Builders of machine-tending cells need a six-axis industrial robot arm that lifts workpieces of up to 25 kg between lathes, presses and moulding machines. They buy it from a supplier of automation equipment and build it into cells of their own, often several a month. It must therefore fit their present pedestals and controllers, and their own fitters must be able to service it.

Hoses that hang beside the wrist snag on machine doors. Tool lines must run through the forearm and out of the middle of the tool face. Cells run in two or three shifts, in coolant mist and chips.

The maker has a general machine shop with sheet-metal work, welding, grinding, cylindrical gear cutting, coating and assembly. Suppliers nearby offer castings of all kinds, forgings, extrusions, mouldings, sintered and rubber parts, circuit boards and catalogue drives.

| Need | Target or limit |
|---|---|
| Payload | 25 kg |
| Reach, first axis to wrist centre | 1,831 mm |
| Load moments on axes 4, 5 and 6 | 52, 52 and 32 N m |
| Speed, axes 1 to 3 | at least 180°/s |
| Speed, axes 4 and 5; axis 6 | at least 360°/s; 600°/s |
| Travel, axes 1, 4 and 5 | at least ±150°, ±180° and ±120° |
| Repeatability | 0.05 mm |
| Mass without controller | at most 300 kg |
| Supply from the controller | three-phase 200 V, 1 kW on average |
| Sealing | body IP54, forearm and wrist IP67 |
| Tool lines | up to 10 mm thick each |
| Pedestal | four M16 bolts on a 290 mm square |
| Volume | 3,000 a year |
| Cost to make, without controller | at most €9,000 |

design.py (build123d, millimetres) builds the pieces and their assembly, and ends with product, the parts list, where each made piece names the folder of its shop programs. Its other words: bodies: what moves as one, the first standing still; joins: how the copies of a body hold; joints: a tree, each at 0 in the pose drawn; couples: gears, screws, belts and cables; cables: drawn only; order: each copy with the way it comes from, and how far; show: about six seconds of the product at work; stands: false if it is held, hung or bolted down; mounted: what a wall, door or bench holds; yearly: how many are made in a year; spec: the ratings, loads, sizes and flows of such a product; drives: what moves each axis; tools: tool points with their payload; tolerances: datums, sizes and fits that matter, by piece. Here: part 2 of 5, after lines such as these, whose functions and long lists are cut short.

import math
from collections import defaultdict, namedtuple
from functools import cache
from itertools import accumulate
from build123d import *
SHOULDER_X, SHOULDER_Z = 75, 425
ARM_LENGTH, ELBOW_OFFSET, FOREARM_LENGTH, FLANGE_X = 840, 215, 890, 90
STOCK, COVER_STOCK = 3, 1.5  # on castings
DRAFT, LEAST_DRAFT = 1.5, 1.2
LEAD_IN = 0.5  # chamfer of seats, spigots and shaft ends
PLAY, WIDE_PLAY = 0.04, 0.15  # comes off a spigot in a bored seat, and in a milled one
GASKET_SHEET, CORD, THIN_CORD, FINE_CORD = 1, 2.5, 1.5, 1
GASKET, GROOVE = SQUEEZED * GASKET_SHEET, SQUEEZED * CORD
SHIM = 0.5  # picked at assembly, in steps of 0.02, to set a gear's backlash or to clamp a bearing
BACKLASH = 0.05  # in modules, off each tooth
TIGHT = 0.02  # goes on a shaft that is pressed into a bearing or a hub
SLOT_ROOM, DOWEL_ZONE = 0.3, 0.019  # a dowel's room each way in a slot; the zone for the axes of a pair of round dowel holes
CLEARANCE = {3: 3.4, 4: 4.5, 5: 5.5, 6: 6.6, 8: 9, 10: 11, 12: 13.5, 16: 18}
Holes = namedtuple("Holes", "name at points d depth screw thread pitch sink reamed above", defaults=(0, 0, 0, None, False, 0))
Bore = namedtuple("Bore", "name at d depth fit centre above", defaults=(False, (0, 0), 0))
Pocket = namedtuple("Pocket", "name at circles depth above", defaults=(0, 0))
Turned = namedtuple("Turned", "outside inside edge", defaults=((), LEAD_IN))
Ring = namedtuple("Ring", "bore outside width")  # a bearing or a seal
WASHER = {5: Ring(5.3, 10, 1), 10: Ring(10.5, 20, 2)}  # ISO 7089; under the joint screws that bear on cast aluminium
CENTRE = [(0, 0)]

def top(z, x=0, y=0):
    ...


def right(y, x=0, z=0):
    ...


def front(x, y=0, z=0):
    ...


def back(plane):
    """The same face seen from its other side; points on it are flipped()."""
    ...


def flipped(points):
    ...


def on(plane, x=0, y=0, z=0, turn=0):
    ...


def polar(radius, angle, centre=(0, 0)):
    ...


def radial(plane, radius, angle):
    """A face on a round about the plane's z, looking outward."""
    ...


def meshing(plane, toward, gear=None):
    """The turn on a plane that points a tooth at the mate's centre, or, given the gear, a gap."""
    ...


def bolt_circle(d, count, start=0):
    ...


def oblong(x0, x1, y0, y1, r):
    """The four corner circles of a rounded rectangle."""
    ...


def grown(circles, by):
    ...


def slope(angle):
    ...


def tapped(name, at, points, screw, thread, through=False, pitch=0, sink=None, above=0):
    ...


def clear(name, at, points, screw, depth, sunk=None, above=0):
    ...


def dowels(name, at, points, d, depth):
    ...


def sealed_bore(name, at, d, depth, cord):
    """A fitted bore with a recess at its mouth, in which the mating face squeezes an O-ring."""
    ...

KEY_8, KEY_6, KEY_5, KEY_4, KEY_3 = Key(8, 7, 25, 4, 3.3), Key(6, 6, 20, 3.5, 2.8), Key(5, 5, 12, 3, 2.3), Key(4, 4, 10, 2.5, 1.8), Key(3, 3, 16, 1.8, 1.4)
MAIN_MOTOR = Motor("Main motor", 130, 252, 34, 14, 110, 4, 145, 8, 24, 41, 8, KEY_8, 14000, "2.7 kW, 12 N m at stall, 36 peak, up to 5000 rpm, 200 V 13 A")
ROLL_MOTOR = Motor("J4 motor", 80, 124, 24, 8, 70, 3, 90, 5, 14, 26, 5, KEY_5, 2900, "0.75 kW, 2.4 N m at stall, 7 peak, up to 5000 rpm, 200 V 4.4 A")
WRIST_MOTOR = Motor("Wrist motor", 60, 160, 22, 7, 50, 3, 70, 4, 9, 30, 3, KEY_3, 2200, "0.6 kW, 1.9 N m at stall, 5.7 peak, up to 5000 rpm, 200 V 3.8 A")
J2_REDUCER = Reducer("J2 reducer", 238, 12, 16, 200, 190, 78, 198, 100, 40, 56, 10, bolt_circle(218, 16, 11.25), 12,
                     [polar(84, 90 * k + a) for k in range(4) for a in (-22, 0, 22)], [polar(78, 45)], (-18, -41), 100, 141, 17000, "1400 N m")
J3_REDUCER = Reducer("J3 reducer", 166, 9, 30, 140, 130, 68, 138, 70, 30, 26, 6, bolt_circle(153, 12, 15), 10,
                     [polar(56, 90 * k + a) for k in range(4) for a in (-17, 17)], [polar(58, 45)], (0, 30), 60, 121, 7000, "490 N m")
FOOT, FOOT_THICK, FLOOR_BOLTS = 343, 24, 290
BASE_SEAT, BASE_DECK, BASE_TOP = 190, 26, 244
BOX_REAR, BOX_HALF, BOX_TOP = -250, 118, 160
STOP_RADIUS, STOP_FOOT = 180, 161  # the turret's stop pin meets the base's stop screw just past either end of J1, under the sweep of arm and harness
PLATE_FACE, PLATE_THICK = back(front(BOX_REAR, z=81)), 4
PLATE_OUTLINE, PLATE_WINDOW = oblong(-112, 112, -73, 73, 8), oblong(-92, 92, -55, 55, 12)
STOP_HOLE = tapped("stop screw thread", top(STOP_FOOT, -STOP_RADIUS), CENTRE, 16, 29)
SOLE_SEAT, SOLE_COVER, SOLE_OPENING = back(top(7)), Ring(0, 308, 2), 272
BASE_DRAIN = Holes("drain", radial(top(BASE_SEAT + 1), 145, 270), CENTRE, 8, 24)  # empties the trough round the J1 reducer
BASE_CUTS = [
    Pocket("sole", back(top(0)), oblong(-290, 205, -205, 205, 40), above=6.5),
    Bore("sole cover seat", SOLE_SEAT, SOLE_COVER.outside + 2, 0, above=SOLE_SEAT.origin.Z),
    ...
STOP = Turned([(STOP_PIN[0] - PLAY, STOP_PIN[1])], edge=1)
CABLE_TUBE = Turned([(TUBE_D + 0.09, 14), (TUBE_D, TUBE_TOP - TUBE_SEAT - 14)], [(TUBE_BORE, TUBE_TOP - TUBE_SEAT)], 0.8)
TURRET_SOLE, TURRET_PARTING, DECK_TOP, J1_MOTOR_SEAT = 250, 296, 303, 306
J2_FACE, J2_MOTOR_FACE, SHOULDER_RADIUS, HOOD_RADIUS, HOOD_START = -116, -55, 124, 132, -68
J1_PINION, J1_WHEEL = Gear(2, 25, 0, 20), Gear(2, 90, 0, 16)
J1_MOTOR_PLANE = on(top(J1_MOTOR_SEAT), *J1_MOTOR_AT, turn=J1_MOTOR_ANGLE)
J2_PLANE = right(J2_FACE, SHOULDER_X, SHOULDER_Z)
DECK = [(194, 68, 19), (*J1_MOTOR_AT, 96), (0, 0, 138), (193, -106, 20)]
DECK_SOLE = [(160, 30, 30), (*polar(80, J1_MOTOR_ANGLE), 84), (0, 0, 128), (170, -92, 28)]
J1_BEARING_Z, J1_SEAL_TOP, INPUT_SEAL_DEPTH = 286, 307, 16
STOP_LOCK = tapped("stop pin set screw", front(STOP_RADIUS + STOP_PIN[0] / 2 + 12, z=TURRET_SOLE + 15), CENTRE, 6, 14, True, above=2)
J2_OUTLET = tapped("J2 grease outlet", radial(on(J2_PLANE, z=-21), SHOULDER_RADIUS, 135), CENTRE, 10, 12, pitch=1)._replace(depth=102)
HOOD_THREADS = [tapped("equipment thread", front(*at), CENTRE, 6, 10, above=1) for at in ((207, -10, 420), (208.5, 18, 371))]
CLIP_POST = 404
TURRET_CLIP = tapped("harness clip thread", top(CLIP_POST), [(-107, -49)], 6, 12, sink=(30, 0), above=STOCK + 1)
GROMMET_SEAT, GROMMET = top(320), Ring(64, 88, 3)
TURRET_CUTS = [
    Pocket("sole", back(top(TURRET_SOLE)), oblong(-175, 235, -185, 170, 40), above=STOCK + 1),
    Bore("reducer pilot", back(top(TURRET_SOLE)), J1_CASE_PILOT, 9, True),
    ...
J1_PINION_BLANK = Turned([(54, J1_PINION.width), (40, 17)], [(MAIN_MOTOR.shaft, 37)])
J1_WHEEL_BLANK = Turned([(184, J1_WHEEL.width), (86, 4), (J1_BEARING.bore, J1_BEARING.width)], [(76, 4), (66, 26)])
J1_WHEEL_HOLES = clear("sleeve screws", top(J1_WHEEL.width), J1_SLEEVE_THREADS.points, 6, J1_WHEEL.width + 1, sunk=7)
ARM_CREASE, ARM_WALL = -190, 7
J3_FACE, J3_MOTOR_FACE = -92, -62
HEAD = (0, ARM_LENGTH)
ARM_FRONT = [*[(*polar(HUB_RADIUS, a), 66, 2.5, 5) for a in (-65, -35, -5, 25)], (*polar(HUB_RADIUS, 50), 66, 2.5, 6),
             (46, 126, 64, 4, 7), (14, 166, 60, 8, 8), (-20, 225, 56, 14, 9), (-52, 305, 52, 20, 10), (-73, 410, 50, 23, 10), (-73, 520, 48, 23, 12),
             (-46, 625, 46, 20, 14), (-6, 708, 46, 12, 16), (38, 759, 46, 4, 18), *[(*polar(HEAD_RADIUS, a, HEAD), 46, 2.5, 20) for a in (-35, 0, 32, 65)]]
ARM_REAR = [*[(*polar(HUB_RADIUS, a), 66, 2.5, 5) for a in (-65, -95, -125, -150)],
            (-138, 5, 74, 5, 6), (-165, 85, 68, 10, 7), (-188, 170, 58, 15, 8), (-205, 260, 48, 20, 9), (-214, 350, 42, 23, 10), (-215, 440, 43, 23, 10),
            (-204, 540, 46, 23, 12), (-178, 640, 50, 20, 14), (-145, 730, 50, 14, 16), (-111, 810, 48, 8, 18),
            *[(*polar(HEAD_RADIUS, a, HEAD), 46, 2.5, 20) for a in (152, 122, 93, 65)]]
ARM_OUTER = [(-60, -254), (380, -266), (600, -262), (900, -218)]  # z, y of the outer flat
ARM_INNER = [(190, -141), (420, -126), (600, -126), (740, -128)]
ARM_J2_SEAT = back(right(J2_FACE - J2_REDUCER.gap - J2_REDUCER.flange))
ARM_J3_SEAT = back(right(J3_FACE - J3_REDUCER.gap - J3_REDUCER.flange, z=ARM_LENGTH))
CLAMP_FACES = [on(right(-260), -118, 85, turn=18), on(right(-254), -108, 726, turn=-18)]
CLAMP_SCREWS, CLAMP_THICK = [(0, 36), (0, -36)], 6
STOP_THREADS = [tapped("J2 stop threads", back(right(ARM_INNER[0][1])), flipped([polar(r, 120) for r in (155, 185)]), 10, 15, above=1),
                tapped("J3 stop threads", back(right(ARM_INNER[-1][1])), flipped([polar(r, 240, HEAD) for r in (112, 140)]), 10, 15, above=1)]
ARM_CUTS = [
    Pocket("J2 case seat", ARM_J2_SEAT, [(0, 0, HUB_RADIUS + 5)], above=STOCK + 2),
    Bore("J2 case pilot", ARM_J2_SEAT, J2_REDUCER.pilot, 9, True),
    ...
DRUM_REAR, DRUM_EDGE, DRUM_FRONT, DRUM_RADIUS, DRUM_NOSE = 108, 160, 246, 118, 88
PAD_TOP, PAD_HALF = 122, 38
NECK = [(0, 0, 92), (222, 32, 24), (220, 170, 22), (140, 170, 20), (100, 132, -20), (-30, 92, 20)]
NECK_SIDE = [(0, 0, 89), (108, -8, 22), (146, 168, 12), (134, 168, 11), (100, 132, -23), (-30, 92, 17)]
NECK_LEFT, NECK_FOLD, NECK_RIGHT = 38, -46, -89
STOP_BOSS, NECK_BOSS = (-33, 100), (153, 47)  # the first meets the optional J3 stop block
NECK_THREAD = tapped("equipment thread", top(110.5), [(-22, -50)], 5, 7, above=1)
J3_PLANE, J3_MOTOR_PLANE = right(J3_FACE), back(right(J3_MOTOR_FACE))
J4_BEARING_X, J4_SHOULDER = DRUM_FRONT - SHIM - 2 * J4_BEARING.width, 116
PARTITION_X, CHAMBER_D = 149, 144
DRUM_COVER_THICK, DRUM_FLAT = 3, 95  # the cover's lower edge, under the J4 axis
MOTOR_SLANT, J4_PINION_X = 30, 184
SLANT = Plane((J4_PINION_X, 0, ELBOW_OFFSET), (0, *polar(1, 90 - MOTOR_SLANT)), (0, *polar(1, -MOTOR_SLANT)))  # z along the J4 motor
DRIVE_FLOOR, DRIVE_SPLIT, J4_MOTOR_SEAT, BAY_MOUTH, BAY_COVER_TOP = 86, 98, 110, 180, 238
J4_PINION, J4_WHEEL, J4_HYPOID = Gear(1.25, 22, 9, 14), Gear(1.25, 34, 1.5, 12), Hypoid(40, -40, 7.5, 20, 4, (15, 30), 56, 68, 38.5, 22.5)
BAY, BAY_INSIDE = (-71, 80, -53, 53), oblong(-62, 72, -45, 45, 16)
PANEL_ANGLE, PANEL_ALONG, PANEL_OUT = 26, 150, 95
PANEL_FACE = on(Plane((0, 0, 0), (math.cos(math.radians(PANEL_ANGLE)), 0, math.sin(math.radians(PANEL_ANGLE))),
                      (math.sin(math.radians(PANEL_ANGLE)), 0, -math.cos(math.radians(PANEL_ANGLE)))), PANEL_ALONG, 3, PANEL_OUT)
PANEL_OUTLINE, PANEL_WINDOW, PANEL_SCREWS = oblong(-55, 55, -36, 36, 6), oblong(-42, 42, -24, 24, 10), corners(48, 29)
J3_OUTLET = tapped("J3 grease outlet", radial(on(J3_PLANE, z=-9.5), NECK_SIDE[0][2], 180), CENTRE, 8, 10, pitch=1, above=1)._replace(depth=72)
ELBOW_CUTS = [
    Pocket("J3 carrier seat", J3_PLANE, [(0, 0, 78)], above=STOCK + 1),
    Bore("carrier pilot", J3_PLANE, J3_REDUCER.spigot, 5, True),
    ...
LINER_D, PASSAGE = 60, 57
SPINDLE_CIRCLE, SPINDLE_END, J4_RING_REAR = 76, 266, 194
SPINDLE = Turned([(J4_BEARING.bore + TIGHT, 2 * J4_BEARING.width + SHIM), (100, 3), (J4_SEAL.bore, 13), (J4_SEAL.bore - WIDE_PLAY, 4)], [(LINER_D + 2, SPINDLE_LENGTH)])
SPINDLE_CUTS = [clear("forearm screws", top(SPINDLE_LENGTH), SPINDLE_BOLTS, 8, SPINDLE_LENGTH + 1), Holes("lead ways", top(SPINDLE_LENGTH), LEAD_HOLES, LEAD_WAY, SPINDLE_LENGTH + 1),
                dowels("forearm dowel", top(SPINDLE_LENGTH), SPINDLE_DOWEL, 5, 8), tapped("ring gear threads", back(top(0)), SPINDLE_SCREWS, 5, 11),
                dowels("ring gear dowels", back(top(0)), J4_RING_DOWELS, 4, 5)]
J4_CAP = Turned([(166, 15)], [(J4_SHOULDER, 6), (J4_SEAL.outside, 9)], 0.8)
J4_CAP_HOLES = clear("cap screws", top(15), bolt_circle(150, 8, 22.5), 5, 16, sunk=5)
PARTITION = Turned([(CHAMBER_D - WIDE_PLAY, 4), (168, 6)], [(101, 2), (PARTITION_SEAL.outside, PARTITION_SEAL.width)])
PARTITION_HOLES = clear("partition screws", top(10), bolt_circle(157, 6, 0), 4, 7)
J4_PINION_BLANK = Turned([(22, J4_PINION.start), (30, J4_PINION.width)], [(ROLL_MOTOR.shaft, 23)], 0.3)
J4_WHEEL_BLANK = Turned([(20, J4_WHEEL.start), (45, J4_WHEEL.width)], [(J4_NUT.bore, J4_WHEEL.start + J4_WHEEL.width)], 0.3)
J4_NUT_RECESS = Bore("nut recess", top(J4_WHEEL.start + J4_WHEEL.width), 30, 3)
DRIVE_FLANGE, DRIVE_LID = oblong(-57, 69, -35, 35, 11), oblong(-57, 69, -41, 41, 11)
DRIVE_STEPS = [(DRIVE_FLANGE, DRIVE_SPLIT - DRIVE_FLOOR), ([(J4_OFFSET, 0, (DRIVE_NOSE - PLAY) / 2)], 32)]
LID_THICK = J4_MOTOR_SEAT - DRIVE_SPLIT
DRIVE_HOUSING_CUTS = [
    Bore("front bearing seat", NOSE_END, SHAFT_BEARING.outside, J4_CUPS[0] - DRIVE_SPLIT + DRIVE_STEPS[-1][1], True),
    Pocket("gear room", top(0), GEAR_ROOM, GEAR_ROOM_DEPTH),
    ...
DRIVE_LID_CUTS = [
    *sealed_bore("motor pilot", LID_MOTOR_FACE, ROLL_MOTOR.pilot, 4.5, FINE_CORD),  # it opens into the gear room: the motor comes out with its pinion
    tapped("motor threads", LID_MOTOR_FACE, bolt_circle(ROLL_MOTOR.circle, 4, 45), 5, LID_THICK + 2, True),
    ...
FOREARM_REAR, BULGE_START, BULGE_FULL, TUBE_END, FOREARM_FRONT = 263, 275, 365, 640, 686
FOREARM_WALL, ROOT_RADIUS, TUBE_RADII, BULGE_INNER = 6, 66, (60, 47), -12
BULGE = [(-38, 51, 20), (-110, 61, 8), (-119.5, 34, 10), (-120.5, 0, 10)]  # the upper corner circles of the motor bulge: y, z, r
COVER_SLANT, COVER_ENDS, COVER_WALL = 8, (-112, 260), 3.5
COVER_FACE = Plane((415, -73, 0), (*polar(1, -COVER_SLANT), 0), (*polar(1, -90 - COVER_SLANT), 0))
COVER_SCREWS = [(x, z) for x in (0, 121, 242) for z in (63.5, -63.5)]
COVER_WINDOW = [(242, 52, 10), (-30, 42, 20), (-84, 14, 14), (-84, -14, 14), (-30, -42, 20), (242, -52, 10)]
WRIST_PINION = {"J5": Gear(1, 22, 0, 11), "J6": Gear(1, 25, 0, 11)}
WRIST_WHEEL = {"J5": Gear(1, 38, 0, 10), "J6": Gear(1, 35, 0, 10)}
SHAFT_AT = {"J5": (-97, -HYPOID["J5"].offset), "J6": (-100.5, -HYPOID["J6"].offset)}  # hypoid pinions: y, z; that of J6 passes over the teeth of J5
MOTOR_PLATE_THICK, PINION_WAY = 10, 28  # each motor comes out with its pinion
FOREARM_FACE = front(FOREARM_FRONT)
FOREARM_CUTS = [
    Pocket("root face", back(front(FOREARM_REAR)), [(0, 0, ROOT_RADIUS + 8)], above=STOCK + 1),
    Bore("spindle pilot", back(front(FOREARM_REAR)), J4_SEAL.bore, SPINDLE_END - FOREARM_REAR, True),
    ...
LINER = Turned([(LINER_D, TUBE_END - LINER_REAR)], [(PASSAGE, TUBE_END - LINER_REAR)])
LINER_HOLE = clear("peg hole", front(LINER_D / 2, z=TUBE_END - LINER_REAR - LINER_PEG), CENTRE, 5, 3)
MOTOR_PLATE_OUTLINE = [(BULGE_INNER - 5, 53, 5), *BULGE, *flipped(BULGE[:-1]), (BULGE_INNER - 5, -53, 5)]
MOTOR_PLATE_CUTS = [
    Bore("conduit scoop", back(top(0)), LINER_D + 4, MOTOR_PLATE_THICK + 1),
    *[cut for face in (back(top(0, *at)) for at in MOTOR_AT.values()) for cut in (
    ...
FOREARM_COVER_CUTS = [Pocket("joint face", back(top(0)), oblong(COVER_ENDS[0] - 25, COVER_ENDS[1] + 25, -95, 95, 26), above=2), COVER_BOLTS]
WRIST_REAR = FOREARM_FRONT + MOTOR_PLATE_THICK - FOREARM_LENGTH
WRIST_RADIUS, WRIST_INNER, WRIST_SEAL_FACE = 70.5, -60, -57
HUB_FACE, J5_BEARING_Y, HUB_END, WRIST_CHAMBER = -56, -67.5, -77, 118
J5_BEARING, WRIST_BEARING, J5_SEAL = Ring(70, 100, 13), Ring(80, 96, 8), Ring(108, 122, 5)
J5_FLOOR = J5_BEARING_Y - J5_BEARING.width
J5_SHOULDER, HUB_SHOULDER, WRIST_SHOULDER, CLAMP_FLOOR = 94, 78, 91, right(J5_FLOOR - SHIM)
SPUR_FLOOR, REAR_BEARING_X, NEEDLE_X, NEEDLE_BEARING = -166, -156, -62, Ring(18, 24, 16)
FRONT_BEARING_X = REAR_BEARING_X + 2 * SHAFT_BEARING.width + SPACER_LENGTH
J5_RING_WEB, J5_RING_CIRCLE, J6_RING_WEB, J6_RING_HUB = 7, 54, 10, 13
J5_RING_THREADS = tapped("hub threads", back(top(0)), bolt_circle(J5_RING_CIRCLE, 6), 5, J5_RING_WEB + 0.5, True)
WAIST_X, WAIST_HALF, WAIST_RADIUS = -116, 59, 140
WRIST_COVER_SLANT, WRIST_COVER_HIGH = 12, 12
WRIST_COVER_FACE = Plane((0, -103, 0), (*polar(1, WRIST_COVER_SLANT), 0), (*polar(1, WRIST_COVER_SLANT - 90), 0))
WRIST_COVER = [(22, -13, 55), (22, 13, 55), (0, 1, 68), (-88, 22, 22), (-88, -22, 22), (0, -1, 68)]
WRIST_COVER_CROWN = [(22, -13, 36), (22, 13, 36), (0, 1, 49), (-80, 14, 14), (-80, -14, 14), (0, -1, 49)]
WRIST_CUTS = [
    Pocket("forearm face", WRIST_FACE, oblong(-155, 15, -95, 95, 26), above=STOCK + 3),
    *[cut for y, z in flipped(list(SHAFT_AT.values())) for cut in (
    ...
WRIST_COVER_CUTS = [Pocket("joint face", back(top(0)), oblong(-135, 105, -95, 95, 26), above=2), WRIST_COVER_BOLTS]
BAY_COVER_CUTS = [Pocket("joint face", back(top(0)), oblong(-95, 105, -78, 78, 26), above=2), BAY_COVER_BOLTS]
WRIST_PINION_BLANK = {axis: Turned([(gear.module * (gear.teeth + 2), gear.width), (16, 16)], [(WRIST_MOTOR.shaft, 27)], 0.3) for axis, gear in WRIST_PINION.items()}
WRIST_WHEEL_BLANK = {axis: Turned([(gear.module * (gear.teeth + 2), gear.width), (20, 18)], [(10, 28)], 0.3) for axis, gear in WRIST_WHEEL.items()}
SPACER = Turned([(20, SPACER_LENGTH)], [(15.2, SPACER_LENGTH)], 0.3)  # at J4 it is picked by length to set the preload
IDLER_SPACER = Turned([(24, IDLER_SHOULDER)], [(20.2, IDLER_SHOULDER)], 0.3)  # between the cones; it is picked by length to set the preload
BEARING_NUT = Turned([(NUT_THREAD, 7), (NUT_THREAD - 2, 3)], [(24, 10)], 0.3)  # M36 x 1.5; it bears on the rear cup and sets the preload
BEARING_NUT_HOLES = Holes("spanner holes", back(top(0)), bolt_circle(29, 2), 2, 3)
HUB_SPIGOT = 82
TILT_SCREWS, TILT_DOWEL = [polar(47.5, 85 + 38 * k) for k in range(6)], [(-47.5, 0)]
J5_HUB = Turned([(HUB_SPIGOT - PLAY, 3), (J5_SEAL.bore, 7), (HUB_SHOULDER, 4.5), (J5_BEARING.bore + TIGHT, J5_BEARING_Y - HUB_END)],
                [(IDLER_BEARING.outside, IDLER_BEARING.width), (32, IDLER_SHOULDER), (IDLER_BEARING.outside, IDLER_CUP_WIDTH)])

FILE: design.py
J5_RING_BOLTS = clear("ring gear screws", back(top(0)), J5_RING_THREADS.points, 5, 25, sunk=5)
J5_RING_DOWELS = dowels("ring gear dowels", top(HUB_FACE + 3 - HUB_END), bolt_circle(J5_RING_CIRCLE, 2, 30), 4, 5)
J5_HUB_CUTS = [J5_RING_BOLTS, J5_RING_DOWELS, tapped("housing threads", back(top(3)), flipped(TILT_SCREWS), 5, 8.5, True), dowels("housing dowel", back(top(3)), TILT_DOWEL, 4, 7.5)]
BEVEL_MODULE, BEVEL_TEETH, BEVEL_FACE = 2, (38, 48), 10
CHEEK_RADIUS, CHEEK_Y, BARREL_RADIUS, COLLAR_X, BARREL_REAR, BARREL_FACE = 55, -31, 61, 14, 22, 50
J6_BEARING_X, NOSE_SPIGOT = 47, 104
J6_SEAL, J6_REAR_SEAL = Ring(85, 95, 5), Ring(62, 72, 5)
NOSE_SCREWS = bolt_circle(113, 6, 30)
TILT_BOLTS = clear("hub screws", back(right(CHEEK_Y)), flipped(TILT_SCREWS), 5, 26, above=2)._replace(sink=(WASHER[5].outside + 0.5, 6))
J6_GREASE = tapped("J6 grease port", TILT_BOLTS.at, CENTRE, 8, 9, True, 1, (12, 0), 2)
SWIVEL_SHOULDER = 20  # for the flange of the conduit's socket
TILT_CUTS = [
    Pocket("nose face", front(BARREL_FACE), [(0, 0, BARREL_RADIUS + 12)], above=STOCK + 4),
    Bore("gear chamber", front(BARREL_FACE), 100, 21.5),
    *sealed_bore("nose pilot", front(BARREL_FACE), NOSE_SPIGOT, 5, FINE_CORD),
    Bore("rear seal seat", front(28.5), J6_REAR_SEAL.outside, J6_REAR_SEAL.width, True),
    Bore("sleeve relief", front(23.5), 64, 23.5 - SWIVEL_SHOULDER),
    Bore("conduit seat", front(SWIVEL_SHOULDER), PASSAGE, 9, True),
    tapped("nose threads", front(BARREL_FACE), NOSE_SCREWS, 4, 10),
    Pocket("hub face", right(HUB_FACE), [(0, 0, CHEEK_RADIUS + 16)], above=STOCK + 4),
    *sealed_bore("hub pilot", right(HUB_FACE), HUB_SPIGOT, 18.5, FINE_CORD),
    dowels("hub dowel", right(HUB_FACE), TILT_DOWEL, 4, 6),
    TILT_BOLTS, J6_GREASE,
]
J6_RETAINER = Ring(WRIST_SHOULDER, NOSE_SPIGOT - 0.4, 2)  # ground to thickness: with the nose's spigot it just fills the pilot
NOSE = Turned([(NOSE_SPIGOT - WIDE_PLAY, 3), (2 * BARREL_RADIUS, 8), (101, 23)], [(WRIST_BEARING.outside, WRIST_BEARING.width + SHIM), (WRIST_SHOULDER, 20 - SHIM), (J6_SEAL.outside, 6)])
NOSE_HOLES = clear("nose screws", top(11), NOSE_SCREWS, 4, 9)
NOSE_CUTS = [Pocket("flat", back(top(3)), oblong(HUB_FACE - 16, HUB_FACE + 0.5, -40, 40, 7), 9), NOSE_HOLES._replace(at=back(top(3)))]
# The cable passage leaves no room for an ISO 9409-1 pattern: a tool or its adapter centres on the rim and is clocked by the pin.
TOOL_CIRCLE, FLANGE_LENGTH = 70, FLANGE_X - J6_BEARING_X
FLANGE = Turned([(WRIST_BEARING.bore + TIGHT, WRIST_BEARING.width + SHIM), (J6_SEAL.bore, 27 - SHIM), (92, 8)], [(62, 3), (PASSAGE, FLANGE_LENGTH - 3)])
FLANGE_BOLTS = clear("gear screws", top(FLANGE_LENGTH), bolt_circle(TOOL_CIRCLE, 8, 22.5), 4, FLANGE_LENGTH + 1, sunk=9)
FLANGE_CUTS = [FLANGE_BOLTS, tapped("tool threads", top(FLANGE_LENGTH), bolt_circle(TOOL_CIRCLE, 8), 4, 8), dowels("tool pin hole", top(FLANGE_LENGTH), [polar(41.5, 90)], 4, 5)]
BEVEL_THREADS = tapped("flange threads", top(J6_BEARING_X), FLANGE_BOLTS.points, 4, 8, True)
# The conduit is a bought, closed robot energy chain of ball-jointed nylon links, 43 across, R58, for tool lines up to 11. Its links stop on each other
# at that radius, so it cannot kink: as J5 tilts, it draws its loose tail out of the liner and bows out through the open wrist
CONDUIT_D, CONDUIT_WAIST, CONDUIT_TAIL, MOUTH_RADIUS = 43, 39, 300, 3
# Its front end hangs in a ball that turns freely and tilts every way in a socket; the ball's rib lies in the waist behind the last link
SWIVEL_D, SWIVEL_PLAY, SWIVEL_ANGLE, BALL_HALF, SOCKET_HALF, SOCKET_SEAT = 54, 0.3, 20, 12, 8, 6.5
SWIVEL_X = SWIVEL_SHOULDER - SOCKET_SEAT
CONDUIT_BALL = Turned([(SWIVEL_D, 2 * BALL_HALF)], [(CONDUIT_WAIST, 2), (CONDUIT_D + 0.5, 2 * BALL_HALF - 2)], 0.3)
CONDUIT_SOCKET = Turned([(PASSAGE - 0.2, SOCKET_HALF), (PASSAGE + 0.07, SOCKET_SEAT), (63, SOCKET_HALF - SOCKET_SEAT)], [(52, 2 * SOCKET_HALF)], 0.3)
LOADING_SLOTS = [Bore("loading slot", top(2 * SOCKET_HALF), 50, SOCKET_HALF, centre=at) for at in bolt_circle(4.6, 2)]  # the ball goes in edgewise and is then turned

# ---------------------------------------------------------------- zero marks: across each joint two dimples line up at its zero
ZERO_MARKS = {piece: Holes("zero mark", face, CENTRE, 3, 1, above=3) for piece, face in {
    "J1 base": radial(top(BASE_TOP - 7), 140.5, 225), "J1 turret": radial(top(TURRET_SOLE + 6), 133.5, 225),
    "J2 turret": radial(on(J2_PLANE, z=-7), SHOULDER_RADIUS, 0), "J2 arm": radial(right(-151), 123, 0),
    "J3 arm": radial(right(-138, *HEAD), 86, -35), "J3 elbow": radial(on(J3_PLANE, z=-10), 97.5, -35),
    "J4 cap": top(J4_CAP.outside[0][1], 0, 71), "J4 forearm": radial(front(FOREARM_REAR + 7), ROOT_RADIUS, 90),
    "J5 wrist": back(right(WRIST_SEAL_FACE, -64)), "J5 head": radial(right(HUB_FACE + 5), CHEEK_RADIUS, 180),
    "J6 nose": radial(top(24), NOSE.outside[-1][0] / 2, 0), "J6 flange": radial(top(FLANGE_LENGTH - 4), FLANGE.outside[-1][0] / 2, 0)}.items()}


# ================================================================ ways of drawing
def outline(circles):
    """The belt round circles (x, y, r) listed anticlockwise; a negative r is a hollow corner."""
    if len(circles) == 1:
        return Pos(*circles[0][:2]) * Wire.make_circle(circles[0][2])
    pairs = list(zip(circles, circles[1:] + circles[:1]))
    normals = [math.degrees(math.atan2(b[1] - a[1], b[0] - a[0]) - math.acos((a[2] - b[2]) / math.dist(a[:2], b[:2]))) for a, b in pairs]
    edges = []
    for k, (a, b) in enumerate(pairs):
        start, end = normals[k - 1], normals[k]
        sweep = (end - start) % 360 - 360 * (a[2] < 0)
        edges.append(Edge.make_three_point_arc(*(polar(a[2], start + sweep * t, a) for t in (0, 0.5, 1))))
        edges.append(Edge.make_line(polar(a[2], end, a), polar(b[2], end, b)))
    return Wire(edges)


def lofted(plane, levels, ruled=True):
    """A solid through (height, circles) levels over the plane."""
    return Solid.make_loft([plane.offset(z) * outline(circles) for z, circles in levels], ruled)


def prism(plane, circles, z0, z1):
    return Solid.extrude(plane.offset(z0) * Face(outline(circles)), plane.z_dir * (z1 - z0))


def draft_levels(circles, height, edge=0, start=0, angle=DRAFT):
    """Levels that taper from the parting to a height, where the edge is rounded over."""
    way, lean = math.copysign(1, height - start), (abs(height - start) - edge) * slope(angle)
    return [(height - way * edge * (1 - math.sin(t)), grown(circles, -lean - edge * (1 - math.cos(t)))) for t in map(math.radians, (0, 30, 60, 90) if edge else (0,))]


def drafted(plane, circles, z0, z1, edge=0, angle=DRAFT):
    """A cast block, widest on the plane, or at its end nearest to it."""
    if z0 < 0 < z1:
        levels = draft_levels(circles, z0, 0, 0, angle) + [(0, circles)] + draft_levels(circles, z1, 0, 0, angle)
    else:
        levels = [(z0, circles)] + draft_levels(circles, z1, 0, z0, angle)
    block = lofted(plane, levels)
    ends = block.faces().sort_by(Axis(plane.origin, plane.z_dir * (z1 - z0)))
    return block.fillet(edge, ends[-1].edges() + (ends[0].edges() if z0 < 0 < z1 else [])) if edge else block


def revolved(plane, points):
    """A solid about the plane's z through (r, z) or (r, z, fillet) corners."""
    with BuildPart() as solid:
        with BuildSketch(Plane(plane.origin, plane.x_dir, -plane.y_dir)) as section:
            Polygon(*[p[:2] for p in points], align=None)
            for r, z, radius in (p for p in points if len(p) == 3):
                fillet(section.vertices().sort_by_distance((r, z))[0], radius)
        revolve(axis=Axis(plane.origin, plane.z_dir))
    return solid.part.solid()


def rod(plane, d, z0, z1, at=(0, 0)):
    return Solid.make_cylinder(d / 2, z1 - z0, on(plane, *at, z0))


def dowel_slot(d, z0, z1, at):
    """A dowel hole that is drawn out toward the axis and away from it, so that the dowel only clocks the piece."""
    return prism(on(Plane.XY, *at, turn=meshing(Plane.XY, at)), [(SLOT_ROOM, 0, d / 2), (-SLOT_ROOM, 0, d / 2)], z0, z1)


def blended(first, second, radius):
    """Two cast bodies with a fillet where they meet."""
    both = first.fuse(second).solid()
    return both.fillet(radius, new_edges(first, second, combined=both))


def contour(steps, edge, way):
    """(r, z) along a turned surface, its proud corners chamfered. way: 1 outside, -1 inside."""
    points, ends = [], [0, *accumulate(length for _, length in steps)]
    for k, (d, _) in enumerate(steps):
        for z, along, other in ((ends[k], 1, k - 1), (ends[k + 1], -1, k + 1)):
            step = way * (d - steps[other][0]) / 2 if 0 <= other < len(steps) else edge
            cut = min(edge, step)
            points += [(d / 2 - way * cut, z), (d / 2, z + along * cut)][::along] if step > 0 else [(d / 2, z)]
    return [p for k, p in enumerate(points) if k == 0 or math.dist(p, points[k - 1]) > 1e-6]


def half_section(turned):
    outside = contour(turned.outside, turned.edge, 1)
    inside = contour(turned.inside, turned.edge, -1) if turned.inside else [(0, 0), (0, outside[-1][1])]
    return outside + inside[::-1]


def drill_point(d):
    """Height of a carbide drill's point; the large drills are flat."""
    return d / 2 * slope(20) if d <= 25 else 0


def cutters(feature):
    """The solids that a machined feature takes away."""
    at, high = feature.at, feature.above
    if isinstance(feature, Pocket):
        return [prism(at, feature.circles, -feature.depth, high)]
    r, deep = feature.d / 2, -feature.depth
    if isinstance(feature, Bore):
        mouth = [(r, -LEAD_IN), (r + LEAD_IN, 0)] if feature.fit else [(r, high)]
        return [revolved(on(at, *feature.centre), [(0, deep), (r, deep), *mouth, (0, high)])]
    wall = [(0, deep - drill_point(feature.d)), (r, deep)]
    if feature.reamed:
        wall = [(0, deep - 1 - drill_point(feature.d - 0.2)), (r - 0.1, deep - 1), (r - 0.1, deep), (r, deep)]
    if feature.thread:
        wall += [(r, -feature.thread)] * (feature.thread < feature.depth) + [(feature.screw / 2, -feature.thread)]
    if feature.sink:
        wall += [(wall[-1][0], -feature.sink[1]), (feature.sink[0] / 2, -feature.sink[1])]
    hole = revolved(Plane.XY, wall + [(wall[-1][0], high), (0, high)])
    return [on(at, *point).location * hole for point in feature.points]


def machine(*features):
    """Takes the features off the part that is being built."""
    batches = [cutters(feature) for feature in features if isinstance(feature, Pocket)]
    batches += [[solid for feature in features if isinstance(feature, kind) for solid in cutters(feature)] for kind in (Bore, Holes)]
    for solids in filter(None, batches):
        add(solids, mode=Mode.SUBTRACT)


def eased(rows, at):
    """The value at a place, on smooth steps through (place, value) rows."""
    at = min(max(at, rows[0][0]), rows[-1][0])
    (a, u), (b, v) = next(pair for pair in zip(rows, rows[1:]) if at <= pair[1][0])
    t = (at - a) / (b - a)
    return u + (v - u) * t * t * (3 - 2 * t)


# ================================================================ castings: skin with its stock, cored room, machining
@cache
def base_skin():
    sole = top(-STOCK)
    cone = revolved(Plane.XY, [(0, 10), (166, 10), (166, FOOT_THICK - 1), (158, FOOT_THICK + 6, 12), (140, BASE_TOP, 3), (130, BASE_TOP, 3),
                               (127, BASE_SEAT - 2, 6), (100, BASE_SEAT - 2, 4), (94, BASE_SEAT + STOCK), (0, BASE_SEAT + STOCK)])
    with BuildPart() as skin:
        add(drafted(sole, oblong(-FOOT / 2, FOOT / 2, -FOOT / 2, FOOT / 2, 25), 0, FOOT_THICK + STOCK, 3))
        add(blended(cone, drafted(sole, oblong(BOX_REAR - 5.5, -80, -BOX_HALF - 2, BOX_HALF + 2, 12), 0, BOX_TOP + STOCK, 6, LEAST_DRAFT), 8))
        add(drafted(top(BOX_TOP - 5), [(-STOP_RADIUS, 0, 17)], 0, STOP_FOOT + STOCK - BOX_TOP + 5))
        for angle in (45, 135, 225, 315):
            add(lofted(on(Plane.XY, turn=angle), [(FOOT_THICK - 4, [(175, 0, 10), (145, 0, 10)]), (150, [(138, 0, 6), (130, 0, 6)])]))
    return skin.part


@cache
def base_room():
    ceiling = BASE_SEAT - BASE_DECK - STOCK
    with BuildPart() as room:
        add(revolved(Plane.XY, [(0, -STOCK - 1), (SOLE_OPENING / 2, -STOCK - 1), (SOLE_OPENING / 2, 20, 5), (145, 34, 8), (135, ceiling, 12), (24, ceiling, 4), (24, BASE_SEAT + 5), (0, BASE_SEAT + 5)]))
        add(prism(PLATE_FACE, grown(PLATE_WINDOW, 13), -190, -22))
        add(prism(PLATE_FACE, PLATE_WINDOW, -23, 9))
        add(drafted(top(BOX_TOP), [(-STOP_RADIUS, 0, 24)], 0, STOP_FOOT - STOP_HOLE.depth - 12 - BOX_TOP, 5), mode=Mode.SUBTRACT)  # round the stop screw's thread
    return room.part


def make_base():
    with BuildPart() as base:
        add(base_skin())
        add(base_room(), mode=Mode.SUBTRACT)
        machine(*BASE_CUTS, BASE_DRAIN, ZERO_MARKS["J1 base"])
    return base.part


def pedestal(radius, y0, y1):
    """The J2 wall: round over the axis, spreading down into the deck."""
    high = SHOULDER_Z - TURRET_PARTING
    spread, lean = high * slope(DRAFT), (high + radius) * slope(1)
    with BuildPart() as wall:
        with BuildSketch(right(y1 + 10, SHOULDER_X, SHOULDER_Z)):
            with BuildLine():
                ThreePointArc(polar(radius, DRAFT), (0, radius), polar(radius, 180 - DRAFT))
                Polyline(polar(radius, 180 - DRAFT), (-radius - spread, -high), (radius + spread, -high), polar(radius, DRAFT))
            make_face()
        extrude(amount=y1 - y0 + 20)
        with BuildSketch(front(0)):
            Polygon((y0 - lean, TURRET_PARTING), (y1 + lean, TURRET_PARTING), (y1, SHOULDER_Z + radius + 1), (y0, SHOULDER_Z + radius + 1), align=None)
        extrude(amount=300, both=True, mode=Mode.INTERSECT)
    return wall.part


@cache
def turret_skin():
    with BuildPart() as hollow:
        add(lofted(Plane.XY, [(DECK_TOP - 0.5, oblong(-120, 186, J2_MOTOR_FACE + STOCK + 5, 150, 8)), (570, oblong(-120, 192, J2_MOTOR_FACE + STOCK - 0.5, 150, 8))]))
        fillet(hollow.faces().sort_by(Axis.Z)[0].edges(), 6)
        add(prism(J2_PLANE, [(0, 0, HOOD_RADIUS - 14), (-200, 200, 10), (-200, -150, 10), (115, -150, 10)], -300, 0), mode=Mode.INTERSECT)
    with BuildPart() as hood:  # shields the J2 motor and braces the wall
        add(pedestal(HOOD_RADIUS, HOOD_START, 80))
        fillet(hood.faces().sort_by(Axis.Y)[0].edges().sort_by(Axis.Z)[1:], 6)
        with BuildSketch(front(0)):
            Polygon((J2_MOTOR_FACE + STOCK, 570), (J2_MOTOR_FACE + STOCK + 1, 548), (80, TURRET_PARTING - 4), (120, TURRET_PARTING - 4), (120, 570), align=None)
        extrude(amount=300, both=True, mode=Mode.SUBTRACT)
        add(hollow.part, mode=Mode.SUBTRACT)
    with BuildPart() as skin:
        add(lofted(Plane.XY, [(TURRET_SOLE - STOCK, DECK_SOLE), (TURRET_PARTING - 8, grown(DECK, -1)), (TURRET_PARTING, DECK), *draft_levels(DECK, DECK_TOP, 2, TURRET_PARTING)]))
        add(revolved(Plane.XY, [(0, TURRET_SOLE - STOCK), (133, TURRET_SOLE - STOCK), (134.5, TURRET_PARTING), (0, TURRET_PARTING)]))
        add(pedestal(SHOULDER_RADIUS, J2_FACE - STOCK, J2_MOTOR_FACE - 5))
        add(hood.part)
        add(drafted(on(J1_MOTOR_PLANE, z=-8), oblong(-64, 68, -68, 68, 12), 0, 8 + STOCK))
        add(revolved(Plane.XY, [(0, TURRET_PARTING), (49, TURRET_PARTING), (47, GROMMET_SEAT.origin.Z, 2), (0, GROMMET_SEAT.origin.Z)]))
        add(drafted(top(TURRET_PARTING), [(*DECK[0][:2], 15)], 0, 26, 3))  # lifting boss
        add(drafted(top(TURRET_PARTING), [(STOP_RADIUS, 0, 31)], 0, TURRET_SOLE - STOCK - TURRET_PARTING))  # round the stop pin's seat
        add(drafted(top(DECK_TOP - 2), [(*TURRET_CLIP.points[0], 14)], 0, CLIP_POST + STOCK - DECK_TOP + 2, angle=2))
    return skin.part


@cache
def turret_room():
    return revolved(Plane.XY, [(0, TURRET_SOLE - STOCK - 1), (93, TURRET_SOLE - STOCK - 1), (92, J1_BEARING_Z - 1 - STOCK, 5), (38, J1_BEARING_Z - 1 - STOCK, 4), (30, 304), (30, GROMMET_SEAT.origin.Z + 1), (0, GROMMET_SEAT.origin.Z + 1)])


def make_turret():
    with BuildPart() as turret:
        add(turret_skin())
        add(turret_room(), mode=Mode.SUBTRACT)
        machine(*TURRET_CUTS, J2_OUTLET, STOP_LOCK, *HOOD_THREADS, ZERO_MARKS["J1 turret"], ZERO_MARKS["J2 turret"])
    return turret.part

def arm_body(wall):
    """The bowed arm, or the room a wall inside it: outer flat, two bevels that meet in the crease, inner flat."""
    halves = []
    for rows, way in ((ARM_FRONT, 1), (ARM_REAR, -1)):
        line = [Vector(x, 0, z) for x, z, *_ in rows]
        run = [0, *accumulate((b - a).length for a, b in zip(line, line[1:]))]
        tips = [Vector(-z, 0, x) * way for x, z in (polar(1, -65), polar(1, 65))]
        widest = Edge.make_spline(line, tips, parameters=run, scale=False)
        sections = []
        for point, (_, _, outer, inner, soft) in zip(line, rows):
            along = widest.tangent_at(point)
            inward = Vector(-along.Z, 0, along.X) * way
            a, b, c = point + inward * (outer + 0.5 * wall), point + inward * 1.1 * wall, point + inward * (inner + 0.9 * wall)
            a.Y, b.Y, c.Y = eased(ARM_OUTER, a.Z) + wall, ARM_CREASE - soft * (1 - inner / 33) + 0.3 * wall, eased(ARM_INNER, c.Z) - wall
            section = []
            for before, corner, after, reach in ((a + inward, a, b, 0.5 * soft + 5), (a, b, c, soft), (b, c, c + inward, 6 + inner / 4)):
                p, q = (corner + (end - corner).normalized() * reach for end in (before, after))
                section += [p, (p + q) / 4 + corner / 2, q]
            sections.append(section)
        rails = []
        for points in zip(*sections):
            speeds = [(points[i] - points[j]).length / abs(run[i] - run[j]) for i, j in ((0, 1), (-1, -2))]
            rails.append(Edge.make_spline(list(points), [tip * speed for tip, speed in zip(tips, speeds)], parameters=run, scale=False))
        halves.append(rails)
    faces = [Face.make_surface_from_curves(halves[0][k], halves[1][k]) for k in (0, 8)]
    for first, last in ((0, 2), (2, 3), (3, 5), (5, 6), (6, 8)):
        faces += Shell.make_loft([Wire([rails[k] for rails in halves]) for k in range(first, last + 1)]).faces()
    return Solid(Shell(faces))


@cache
def arm_skin():
    with BuildPart() as skin:
        add(arm_body(0))
        for face in CLAMP_FACES:
            add([revolved(on(face, *point), [(0, -58), (15, -58), (11, STOCK), (0, STOCK)]) for point in CLAMP_SCREWS])
    return skin.part


@cache
def arm_room():
    with BuildPart() as room:
        add(arm_body(ARM_WALL))
        add([prism(holes.at, [(*point, 13) for point in holes.points], -27, 0) for holes in STOP_THREADS], mode=Mode.SUBTRACT)
        for seat, reducer, rim in ((ARM_J2_SEAT, J2_REDUCER, 31), (ARM_J3_SEAT, J3_REDUCER, 21)):
            add(revolved(seat, [(0, -rim), (reducer.outside / 2 + 3, -rim), (reducer.outside / 2 + 20, 10), (0, 10)]), mode=Mode.SUBTRACT)
            add(rod(seat, reducer.pilot - 2 * STOCK, -rim - 4, STOCK + 3))
    return room.part


def make_lower_arm():
    with BuildPart() as arm:
        add(arm_skin())
        add(arm_room(), mode=Mode.SUBTRACT)
        machine(*ARM_CUTS, ZERO_MARKS["J2 arm"], ZERO_MARKS["J3 arm"])
    return arm.part


@cache
def elbow_skin():
    axis, side = front(0, z=ELBOW_OFFSET), right(0)
    x0, x1, y0, y1 = BAY
    mouth, root = BAY_MOUTH + STOCK, 24
    with BuildPart() as bay:  # holds the slanted J4 motor
        add(lofted(SLANT, [(root, oblong(x0 - (mouth - root) * slope(MOTOR_SLANT + DRAFT), x1 + 2, y0 - 4, y1 + 4, 22)), (mouth, oblong(*BAY, 10))]))
        split(bisect_by=right(-2), keep=Keep.BOTTOM)
    rear, nose, pad = DRUM_REAR - STOCK - 2, DRUM_FRONT + STOCK + 1.5, ELBOW_OFFSET + PAD_TOP + STOCK + 0.5
    drum = revolved(on(axis, turn=-90), [(0, rear - 1), (DRUM_RADIUS, rear - 1), (DRUM_RADIUS, DRUM_EDGE, 20), (DRUM_NOSE - 1, nose + 1), (0, nose + 1)])
    with BuildPart() as skin:
        add(blended(drum, bay.part.solid(), 8))
        add(lofted(axis, [(x, [(half - 5, high - 5, 5), (5 - half, high - 5, 5), (-half - 10, 50, 5), (half + 10, 50, 5)])
                          for x, half, high in ((rear - 2, PAD_HALF - 3, PAD_TOP + 5), (176, PAD_HALF + 2, PAD_TOP + 5), (nose + 2, 30, DRUM_NOSE + 2))]))
        with BuildSketch(side):  # draft on the drum's ends and on the pad
            Polygon((rear, 0), (nose, 0), (nose, ELBOW_OFFSET + DRUM_NOSE + 1.5), (176, pad), (rear, pad), align=None)
        extrude(amount=220, both=True, taper=LEAST_DRAFT, mode=Mode.INTERSECT)
        add(lofted(side, [*draft_levels(NECK, -NECK_LEFT, 6)[::-1], (0, NECK), (-NECK_FOLD, grown(NECK, -1.5)), (-NECK_RIGHT, NECK_SIDE)]))
        add(revolved(on(side, *STOP_BOSS), [(0, 0), (16, 0), (14, 106, 2), (0, 106)]))
        add(revolved(on(side, *NECK_BOSS), [(0, 60), (10, 60), (8, 90, 2), (0, 90)]))
        add(revolved(J3_PLANE, [(0, -6), (74, -6), (72, STOCK), (0, STOCK)]))
        add(drafted(on(on(side, turn=PANEL_ANGLE), PANEL_ALONG, -PANEL_OUT), oblong(-58, 58, -STOCK - 1, 12, 3), -35, 41))
    return skin.part


@cache
def elbow_motor_bay():
    """The open corner in which the J3 motor stands."""
    return drafted(right(0), oblong(-125, 84, -125, 100, 20), -NECK_LEFT - 25, -J3_MOTOR_FACE - STOCK, 5)


@cache
def elbow_room():
    axis, inside = on(front(0, z=ELBOW_OFFSET), turn=90), DRUM_RADIUS - 14
    with BuildPart() as chamber:
        add(revolved(axis, [(0, PARTITION_X + 13), (inside + 1, PARTITION_X + 13, 6), (inside - 13, J4_BEARING_X - 8, 6), (0, J4_BEARING_X - 8)]))
        split(bisect_by=SLANT.offset(15), keep=Keep.BOTTOM)
        split(bisect_by=top(ELBOW_OFFSET - 80), keep=Keep.TOP)
    with BuildPart() as mouth:
        add(rod(axis, 2 * inside - 1, DRUM_REAR - STOCK - 5, DRUM_REAR + 20))
        split(bisect_by=top(ELBOW_OFFSET - DRUM_FLAT + 9), keep=Keep.TOP)
    with BuildPart() as room:
        add(revolved(axis, [(0, DRUM_REAR + 10), (inside, DRUM_REAR + 10), (inside, PARTITION_X - STOCK, 5), (CHAMBER_D / 2 - STOCK, PARTITION_X - STOCK),
                            (CHAMBER_D / 2 - STOCK, J4_BEARING_X - 8), (55, J4_BEARING_X - 8), (55, DRUM_FRONT + 7), (0, DRUM_FRONT + 7)]))
        add([chamber.part, mouth.part])
        add(drafted(right(0), [(104, -28, 12), (222, 34, 15), (222, 110, 13), (140, 112, 11), (104, 88, 12)], 8 - NECK_LEFT, -NECK_FOLD - 8, 5))  # where the harness branches
        add(prism(PANEL_FACE, PANEL_WINDOW, -24, STOCK + 2))
        add(prism(SLANT, BAY_INSIDE, DRIVE_FLOOR + STOCK, BAY_MOUTH + STOCK + 1))
        add(prism(right(0), oblong(160, 208, 78, 104, 8), -62, -15))  # duct for the J4 leads, and its mouth in the bay
        add(prism(Plane(on(SLANT, z=114).origin, (1, 0, 0), -SLANT.x_dir), oblong(-25, 25, -20, 22, 8), 50, 85))
    return room.part


def make_elbow_housing():
    with BuildPart() as elbow:
        add(elbow_skin())
        add(elbow_motor_bay(), mode=Mode.SUBTRACT)
        add(elbow_room(), mode=Mode.SUBTRACT)
        machine(*ELBOW_CUTS, J3_OUTLET, NECK_THREAD, ZERO_MARKS["J3 elbow"])
    return elbow.part


def forearm_body(wall, x0, x1):
    """Round at the root, swelling to the right into the motor bulge."""
    levels = []
    for x in [x0 + (BULGE_FULL - x0) * k / 7 for k in range(8)] + [x1]:
        t = eased([(BULGE_START, 0), (BULGE_FULL, 1)], x)
        tube = TUBE_RADII[0] + (TUBE_RADII[1] - TUBE_RADII[0]) * (x - BULGE_FULL) / (TUBE_END - BULGE_FULL)
        root = [(*polar(6, a), ROOT_RADIUS - 6) for a in (0, 80, 120, 155, 180)]
        upper = [tuple(u + (v - u) * t for u, v in zip(a, b)) for a, b in zip(root, [(0, 0, tube), *BULGE])]
        levels.append((x, grown(upper + flipped(upper[1:-1]), -wall)))
    return lofted(front(0), levels[:-1], ruled=False).fuse(lofted(front(0), levels[-2:])).solid()


@cache
def forearm_skin():
    with BuildPart() as skin:
        add(forearm_body(0, FOREARM_REAR - STOCK - 1, FOREARM_FRONT + STOCK + 1))
        add(drafted(Plane.XY, oblong(FOREARM_REAR - STOCK - 0.5, FOREARM_FRONT + STOCK + 0.5, -150, 90, 5), -80, 80, angle=LEAST_DRAFT), mode=Mode.INTERSECT)
        with BuildSketch():  # the tube ends short of the bulge
            Polygon((TUBE_END + STOCK + 1, BULGE_INNER + STOCK + 1), (700, BULGE_INNER + STOCK + 1), (700, 70), (TUBE_END + STOCK + 1, 70), align=None)
        extrude(amount=80, both=True, taper=-LEAST_DRAFT, mode=Mode.SUBTRACT)
    return skin.part


@cache
def forearm_room():
    with BuildPart() as room:
        add(forearm_body(FOREARM_WALL, SPINDLE_END + 20, FOREARM_FRONT - 21))
        split(bisect_by=COVER_FACE.offset(-6), keep=Keep.BOTTOM)
        add(prism(COVER_FACE, COVER_WINDOW, -9, STOCK + 1))
        add([prism(COVER_FACE, [(x, z, 5), (x, math.copysign(75, z), 10)], -13, 10) for x, z in COVER_SCREWS], mode=Mode.SUBTRACT)
        add(prism(front(TUBE_END - 18), oblong(-36, 90, -90, 90, 5), 0, 70), mode=Mode.SUBTRACT)
        add(prism(FOREARM_FACE, oblong(-100, -42, -58, 58, 8), -25, STOCK + 1))
        add(rod(front(0), LINER_D - 2 * STOCK, FOREARM_REAR - STOCK - 1, FOREARM_FRONT + STOCK + 1))
    return room.part


def make_forearm():
    with BuildPart() as forearm:
        add(forearm_skin())
        add(forearm_room(), mode=Mode.SUBTRACT)
        machine(*FOREARM_CUTS, ZERO_MARKS["J4 forearm"])
    return forearm.part


@cache
def forearm_cover_body(wall):
    """The slanted slice of the bulge, lying on its joint face, or the room inside it."""
    x0, x1 = COVER_ENDS[0] + 0.5 + 1.1 * wall, COVER_ENDS[1] - 0.5 - 1.1 * wall
    with BuildPart() as body:
        add(COVER_FACE.offset(GASKET).location.inverse() * (forearm_body(wall, FOREARM_REAR, FOREARM_FRONT) if wall else forearm_skin()))
        add(drafted(top(-COVER_STOCK - wall / 3), oblong(x0, x1, -100, 100, 10), 0, 80, angle=2), mode=Mode.INTERSECT)
        for x, z in COVER_SCREWS:  # grooves down to the screw heads
            groove, floor = grown([(x, z, 4.2), (x, math.copysign(80, z), 4.2)], 0.8 * wall), 4 + COVER_STOCK - 3 * wall
            add(lofted(Plane.XY, [(floor, groove), (70, grown(groove, 65 * slope(DRAFT)))]), mode=Mode.SUBTRACT)
    return body.part


def make_forearm_cover():
    with BuildPart() as cover:
        add(forearm_cover_body(0))
        add(forearm_cover_body(COVER_WALL), mode=Mode.SUBTRACT)
        machine(*FOREARM_COVER_CUTS)
    return cover.part


@cache
def bay_cover_body(wall):
    high = BAY_COVER_TOP - BAY_MOUTH - GASKET
    foot = [(49, 21, 30), (-40, 21, 30), (-40, -21, 30), (49, -21, 30)]
    crown = [(20, 16, 28), (-37, 16, 28), (-37, -16, 28), (20, -16, 28)]
    with BuildPart() as body:
        add(lofted(Plane.XY, [(-COVER_STOCK - wall, grown(foot, -wall)), (24 - wall / 2, grown(foot, -wall - 2)), (high - wall, grown(crown, -wall))]))
        fillet(body.faces().sort_by(Axis.Z)[-1].edges(), 6 - wall)
        if not wall:
            add(drafted(top(-COVER_STOCK), oblong(*BAY, 10), 0, 5 + 2 * COVER_STOCK, angle=3))
    return body.part


def make_j4_motor_cover():
    with BuildPart() as cover:
        add(bay_cover_body(0))
        add(bay_cover_body(3), mode=Mode.SUBTRACT)
        machine(*BAY_COVER_CUTS)
    return cover.part


@cache
def wrist_skin():
    def side(half, rear):
        return [(22, -13, half - 13), (22, 13, half - 13), (rear + 1, half - 1, 1), (rear + 1, 1 - half, 1)]

    rear = WRIST_REAR - STOCK - 2
    with BuildPart() as root:  # sweeps in from the forearm's full width
        with BuildSketch(front(rear)):
            Polygon((WRIST_INNER, -WRIST_RADIUS), (-34, -69.5), (BULGE_INNER, -58), (BULGE_INNER, 58), (-34, 69.5), (WRIST_INNER, WRIST_RADIUS), align=None)
        extrude(amount=120)
        with BuildSketch():
            with BuildLine():
                Polyline((-100, WRIST_INNER), (rear, WRIST_INNER), (rear + 1.5, BULGE_INNER), (WRIST_REAR + 13, BULGE_INNER))
                ThreePointArc((WRIST_REAR + 13, BULGE_INNER), (-152, -44), (-100, WRIST_INNER))
            make_face()
        extrude(amount=80, both=True, mode=Mode.INTERSECT)
        add(rod(front(0), LINER_D + 6, rear - 1, 0), mode=Mode.SUBTRACT)
    with BuildPart() as skin:
        add(lofted(right(0), [(-y, side(half, rear + (WRIST_INNER - y) * slope(DRAFT)))
                              for y, half in ((WRIST_INNER, WRIST_RADIUS), (-104, 69.3), (-111, 68), (-116, 64), (-120, 57), (-129, 38), (-130, 34))]))
        add(lofted(WRIST_COVER_FACE, [(STOCK, oblong(-111, 120, -120, 120, 5)), (60, oblong(-135, 120, -120, 120, 5))]), mode=Mode.SUBTRACT)
        add(root.part)
        add([drafted(right(WRIST_INNER), [(WAIST_X, way * (WAIST_HALF + WAIST_RADIUS), WAIST_RADIUS)], -60, 80, angle=-DRAFT) for way in (1, -1)], mode=Mode.SUBTRACT)
        add(revolved(back(right(WRIST_INNER)), [(0, 0), (68, 0), (66, WRIST_SEAL_FACE - WRIST_INNER + STOCK), (0, WRIST_SEAL_FACE - WRIST_INNER + STOCK)]))
    return skin.part


@cache
def wrist_room():
    with BuildPart() as room:
        add(revolved(right(0), [(0, 53), (44, 53), (44, STOCK - J5_FLOOR), (55, STOCK - J5_FLOOR, 4), (56.5, 122), (0, 122)]))
        for at in SHAFT_AT.values():
            add(revolved(front(0, *at), [(0, WRIST_REAR - 6), (18, WRIST_REAR - 6), (18, SPUR_FLOOR - STOCK, 3), (14, SPUR_FLOOR - STOCK),
                                         (14, FRONT_BEARING_X - STOCK, 3), (9, FRONT_BEARING_X - STOCK), (8, -40), (0, -40)]))
    return room.part


def make_wrist_housing():
    with BuildPart() as wrist:
        add(wrist_skin())
        add(wrist_room(), mode=Mode.SUBTRACT)
        machine(*WRIST_CUTS, ZERO_MARKS["J5 wrist"])
    return wrist.part


@cache
def wrist_cover_body(wall):
    rim = 3 * wall
    with BuildPart() as body:
        add(lofted(Plane.XY, [(-COVER_STOCK - wall, grown(WRIST_COVER, -rim)), (5, grown(WRIST_COVER, -rim - 0.5)), (WRIST_COVER_HIGH - wall, grown(WRIST_COVER_CROWN, -wall / 2))]))
        fillet(body.faces().sort_by(Axis.Z)[-1].edges(), 12 - wall)
    return body.part


def make_wrist_cover():
    with BuildPart() as cover:
        add(wrist_cover_body(0))
        add(wrist_cover_body(COVER_WALL), mode=Mode.SUBTRACT)
        machine(*WRIST_COVER_CUTS)
    return cover.part


@cache
def tilt_skin():
    with BuildPart() as skin:
        add(revolved(on(right(0), turn=180), [(0, -CHEEK_Y - 2), (CHEEK_RADIUS, -CHEEK_Y - 2, 7), (CHEEK_RADIUS, 5 - HUB_FACE), (0, 5 - HUB_FACE)]))
        add(drafted(Plane.XY, oblong(-70, 70, HUB_FACE - STOCK - 1, CHEEK_Y + 1, 5), -70, 70), mode=Mode.INTERSECT)
        add(revolved(front(0), [(0, COLLAR_X - 4), (35, COLLAR_X + 1, 2), (37, BARREL_REAR - 2, 3), (BARREL_RADIUS - 5, BARREL_REAR + 1, 5), (BARREL_RADIUS, BARREL_REAR + 12, 8),
                                (BARREL_RADIUS, BARREL_FACE + 7), (0, BARREL_FACE + 7)]))
        add(drafted(Plane.XY, oblong(-70, BARREL_FACE + STOCK + 1, -80, 80, 5), -70, 70), mode=Mode.INTERSECT)
    return skin.part


@cache
def tilt_room():
    with BuildPart() as room:
        add(revolved(front(0), [(0, COLLAR_X - 5), (25, COLLAR_X - 5), (25, 31.5, 3), (47, 31.5, 3), (47, BARREL_FACE + 7), (0, BARREL_FACE + 7)]))
        add(revolved(on(right(0), turn=180), [(0, 40.5), (38, 40.5, 3), (38, 7 - HUB_FACE), (0, 7 - HUB_FACE)]))
    return room.part


def make_tilting_housing():
    with BuildPart() as housing:
        add(tilt_skin())
        add(tilt_room(), mode=Mode.SUBTRACT)
        machine(*TILT_CUTS, ZERO_MARKS["J5 head"])
    return housing.part


def turned_part(turned, *features):
    with BuildPart() as part:
        with BuildSketch(Plane.XZ):
            Polygon(*half_section(turned), align=None)
        revolve(axis=Axis.Z)
        machine(*features)
    return part.part


def involute_half(pitch, thick, r):
    """Half the angle that a tooth of 20 degrees, so thick on its pitch radius, takes up on a radius."""
    angle = math.acos(min(pitch * math.cos(math.radians(20)) / r, 1))
    return math.degrees(thick / 2 / pitch + slope(20) - math.radians(20) - math.tan(angle) + angle)


def tooth_outline(gear):
    """Involute teeth, the first on +x."""
    pitch, step = gear.module * gear.teeth / 2, 360 / gear.teeth
    root, tip = pitch - 1.25 * gear.module, pitch + 1.1 * gear.module

    def half(r):
        return involute_half(pitch, (math.pi / 2 - BACKLASH) * gear.module, r)

    radii = [root + (tip - root) * k / 5 for k in range(6)]
    edges = []
    for k in range(gear.teeth):
        rise, fall = ([polar(r, k * step + way * half(r)) for r in radii] for way in (-1, 1))
        edges += [Edge.make_spline(rise), Edge.make_line(rise[-1], fall[-1]), Edge.make_spline(fall[::-1]),
                  Edge.make_three_point_arc(fall[0], polar(root, (k + 0.5) * step), polar(root, (k + 1) * step - half(root)))]
    return Wire(edges)


def spur_gear(blank, gear, key=None, *features):
    with BuildPart() as part:
        add(turned_part(blank, *features))
        if key:
            with BuildSketch():
                Rectangle(blank.inside[0][0] / 2 + key.hub, key.width, align=(Align.MIN, Align.CENTER))
            extrude(amount=blank.inside[0][1], mode=Mode.SUBTRACT)
        gaps = top(gear.start - 0.5) * Face(Wire.make_circle(gear.module * (gear.teeth / 2 + 3)), [tooth_outline(gear)])
        extrude(gaps, amount=gear.width + 1, dir=(0, 0, 1), mode=Mode.SUBTRACT)
    return part.part


def make_cable_tube():
    return turned_part(CABLE_TUBE)


def make_stop_pin():
    return turned_part(STOP)


def make_j1_pinion():
    return spur_gear(J1_PINION_BLANK, J1_PINION, MAIN_MOTOR.key)


def make_j1_centre_wheel():
    return spur_gear(J1_WHEEL_BLANK, J1_WHEEL, None, J1_WHEEL_HOLES)


def make_j4_pinion():
    return spur_gear(J4_PINION_BLANK, J4_PINION, ROLL_MOTOR.key)


def make_j4_wheel():
    return spur_gear(J4_WHEEL_BLANK, J4_WHEEL, KEY_4, J4_NUT_RECESS)


def make_j5_pinion():
    return spur_gear(WRIST_PINION_BLANK["J5"], WRIST_PINION["J5"], WRIST_MOTOR.key)


def make_j5_wheel():
    return spur_gear(WRIST_WHEEL_BLANK["J5"], WRIST_WHEEL["J5"], KEY_3)


def make_j6_pinion():
    return spur_gear(WRIST_PINION_BLANK["J6"], WRIST_PINION["J6"], WRIST_MOTOR.key)


def make_j6_wheel():
    return spur_gear(WRIST_WHEEL_BLANK["J6"], WRIST_WHEEL["J6"], KEY_3)


def make_j4_spindle():
    return turned_part(SPINDLE, *SPINDLE_CUTS)


def make_j4_bearing_cap():
    return turned_part(J4_CAP, J4_CAP_HOLES, ZERO_MARKS["J4 cap"])


def make_j4_partition():
    return turned_part(PARTITION, PARTITION_HOLES)


def make_bearing_spacer():
    return turned_part(SPACER)


def make_idler_spacer():
    return turned_part(IDLER_SPACER)


def make_bearing_nut():
    return turned_part(BEARING_NUT, BEARING_NUT_HOLES)


def make_j5_hub():
    return turned_part(J5_HUB, *J5_HUB_CUTS)


def make_j6_nose():
    return turned_part(NOSE, *NOSE_CUTS, ZERO_MARKS["J6 nose"])


def make_tool_flange():
    return turned_part(FLANGE, *FLANGE_CUTS, ZERO_MARKS["J6 flange"])


def make_liner():
    return turned_part(LINER, LINER_HOLE)


def make_conduit_socket():
    with BuildPart() as socket:
        add(turned_part(CONDUIT_SOCKET))
        with Locations((0, 0, SOCKET_HALF)):
            Sphere(SWIVEL_D / 2, mode=Mode.SUBTRACT)
        machine(*LOADING_SLOTS)
    return socket.part


def make_conduit_ball():
    with BuildPart() as ball:
        add(turned_part(CONDUIT_BALL))
        with Locations((0, 0, BALL_HALF)):
            Sphere((SWIVEL_D - SWIVEL_PLAY) / 2, mode=Mode.INTERSECT)
    return ball.part


def make_j4_drive_housing():
    with BuildPart() as housing:
        for circles, depth in DRIVE_STEPS:
            add(prism(Plane.XY, circles, -depth, 0))
        chamfer(housing.faces().sort_by(Axis.Z)[0].edges(), LEAD_IN)
        machine(*DRIVE_HOUSING_CUTS)
    return housing.part


def make_j4_motor_plate():
    with BuildPart() as plate:
        add(prism(Plane.XY, DRIVE_LID, 0, LID_THICK))
        machine(*DRIVE_LID_CUTS)
    return plate.part

def make_wrist_motor_plate():
    with BuildPart() as plate:
        add(prism(Plane.XY, MOTOR_PLATE_OUTLINE, 0, MOTOR_PLATE_THICK))
        machine(*MOTOR_PLATE_CUTS)
    return plate.part


# ================================================================ sheet covers and gaskets
def flat_part(shape, thick, screw, points, window=None, *features):
    with BuildPart() as part:
        with BuildSketch():
            add(shape)
            if window:
                add(window, mode=Mode.SUBTRACT)
            with Locations(*points):
                Circle(CLEARANCE[screw] / 2, mode=Mode.SUBTRACT)
        extrude(amount=thick)
        machine(*features)
    return part.part


def region(circles):
    return Face(outline(circles))
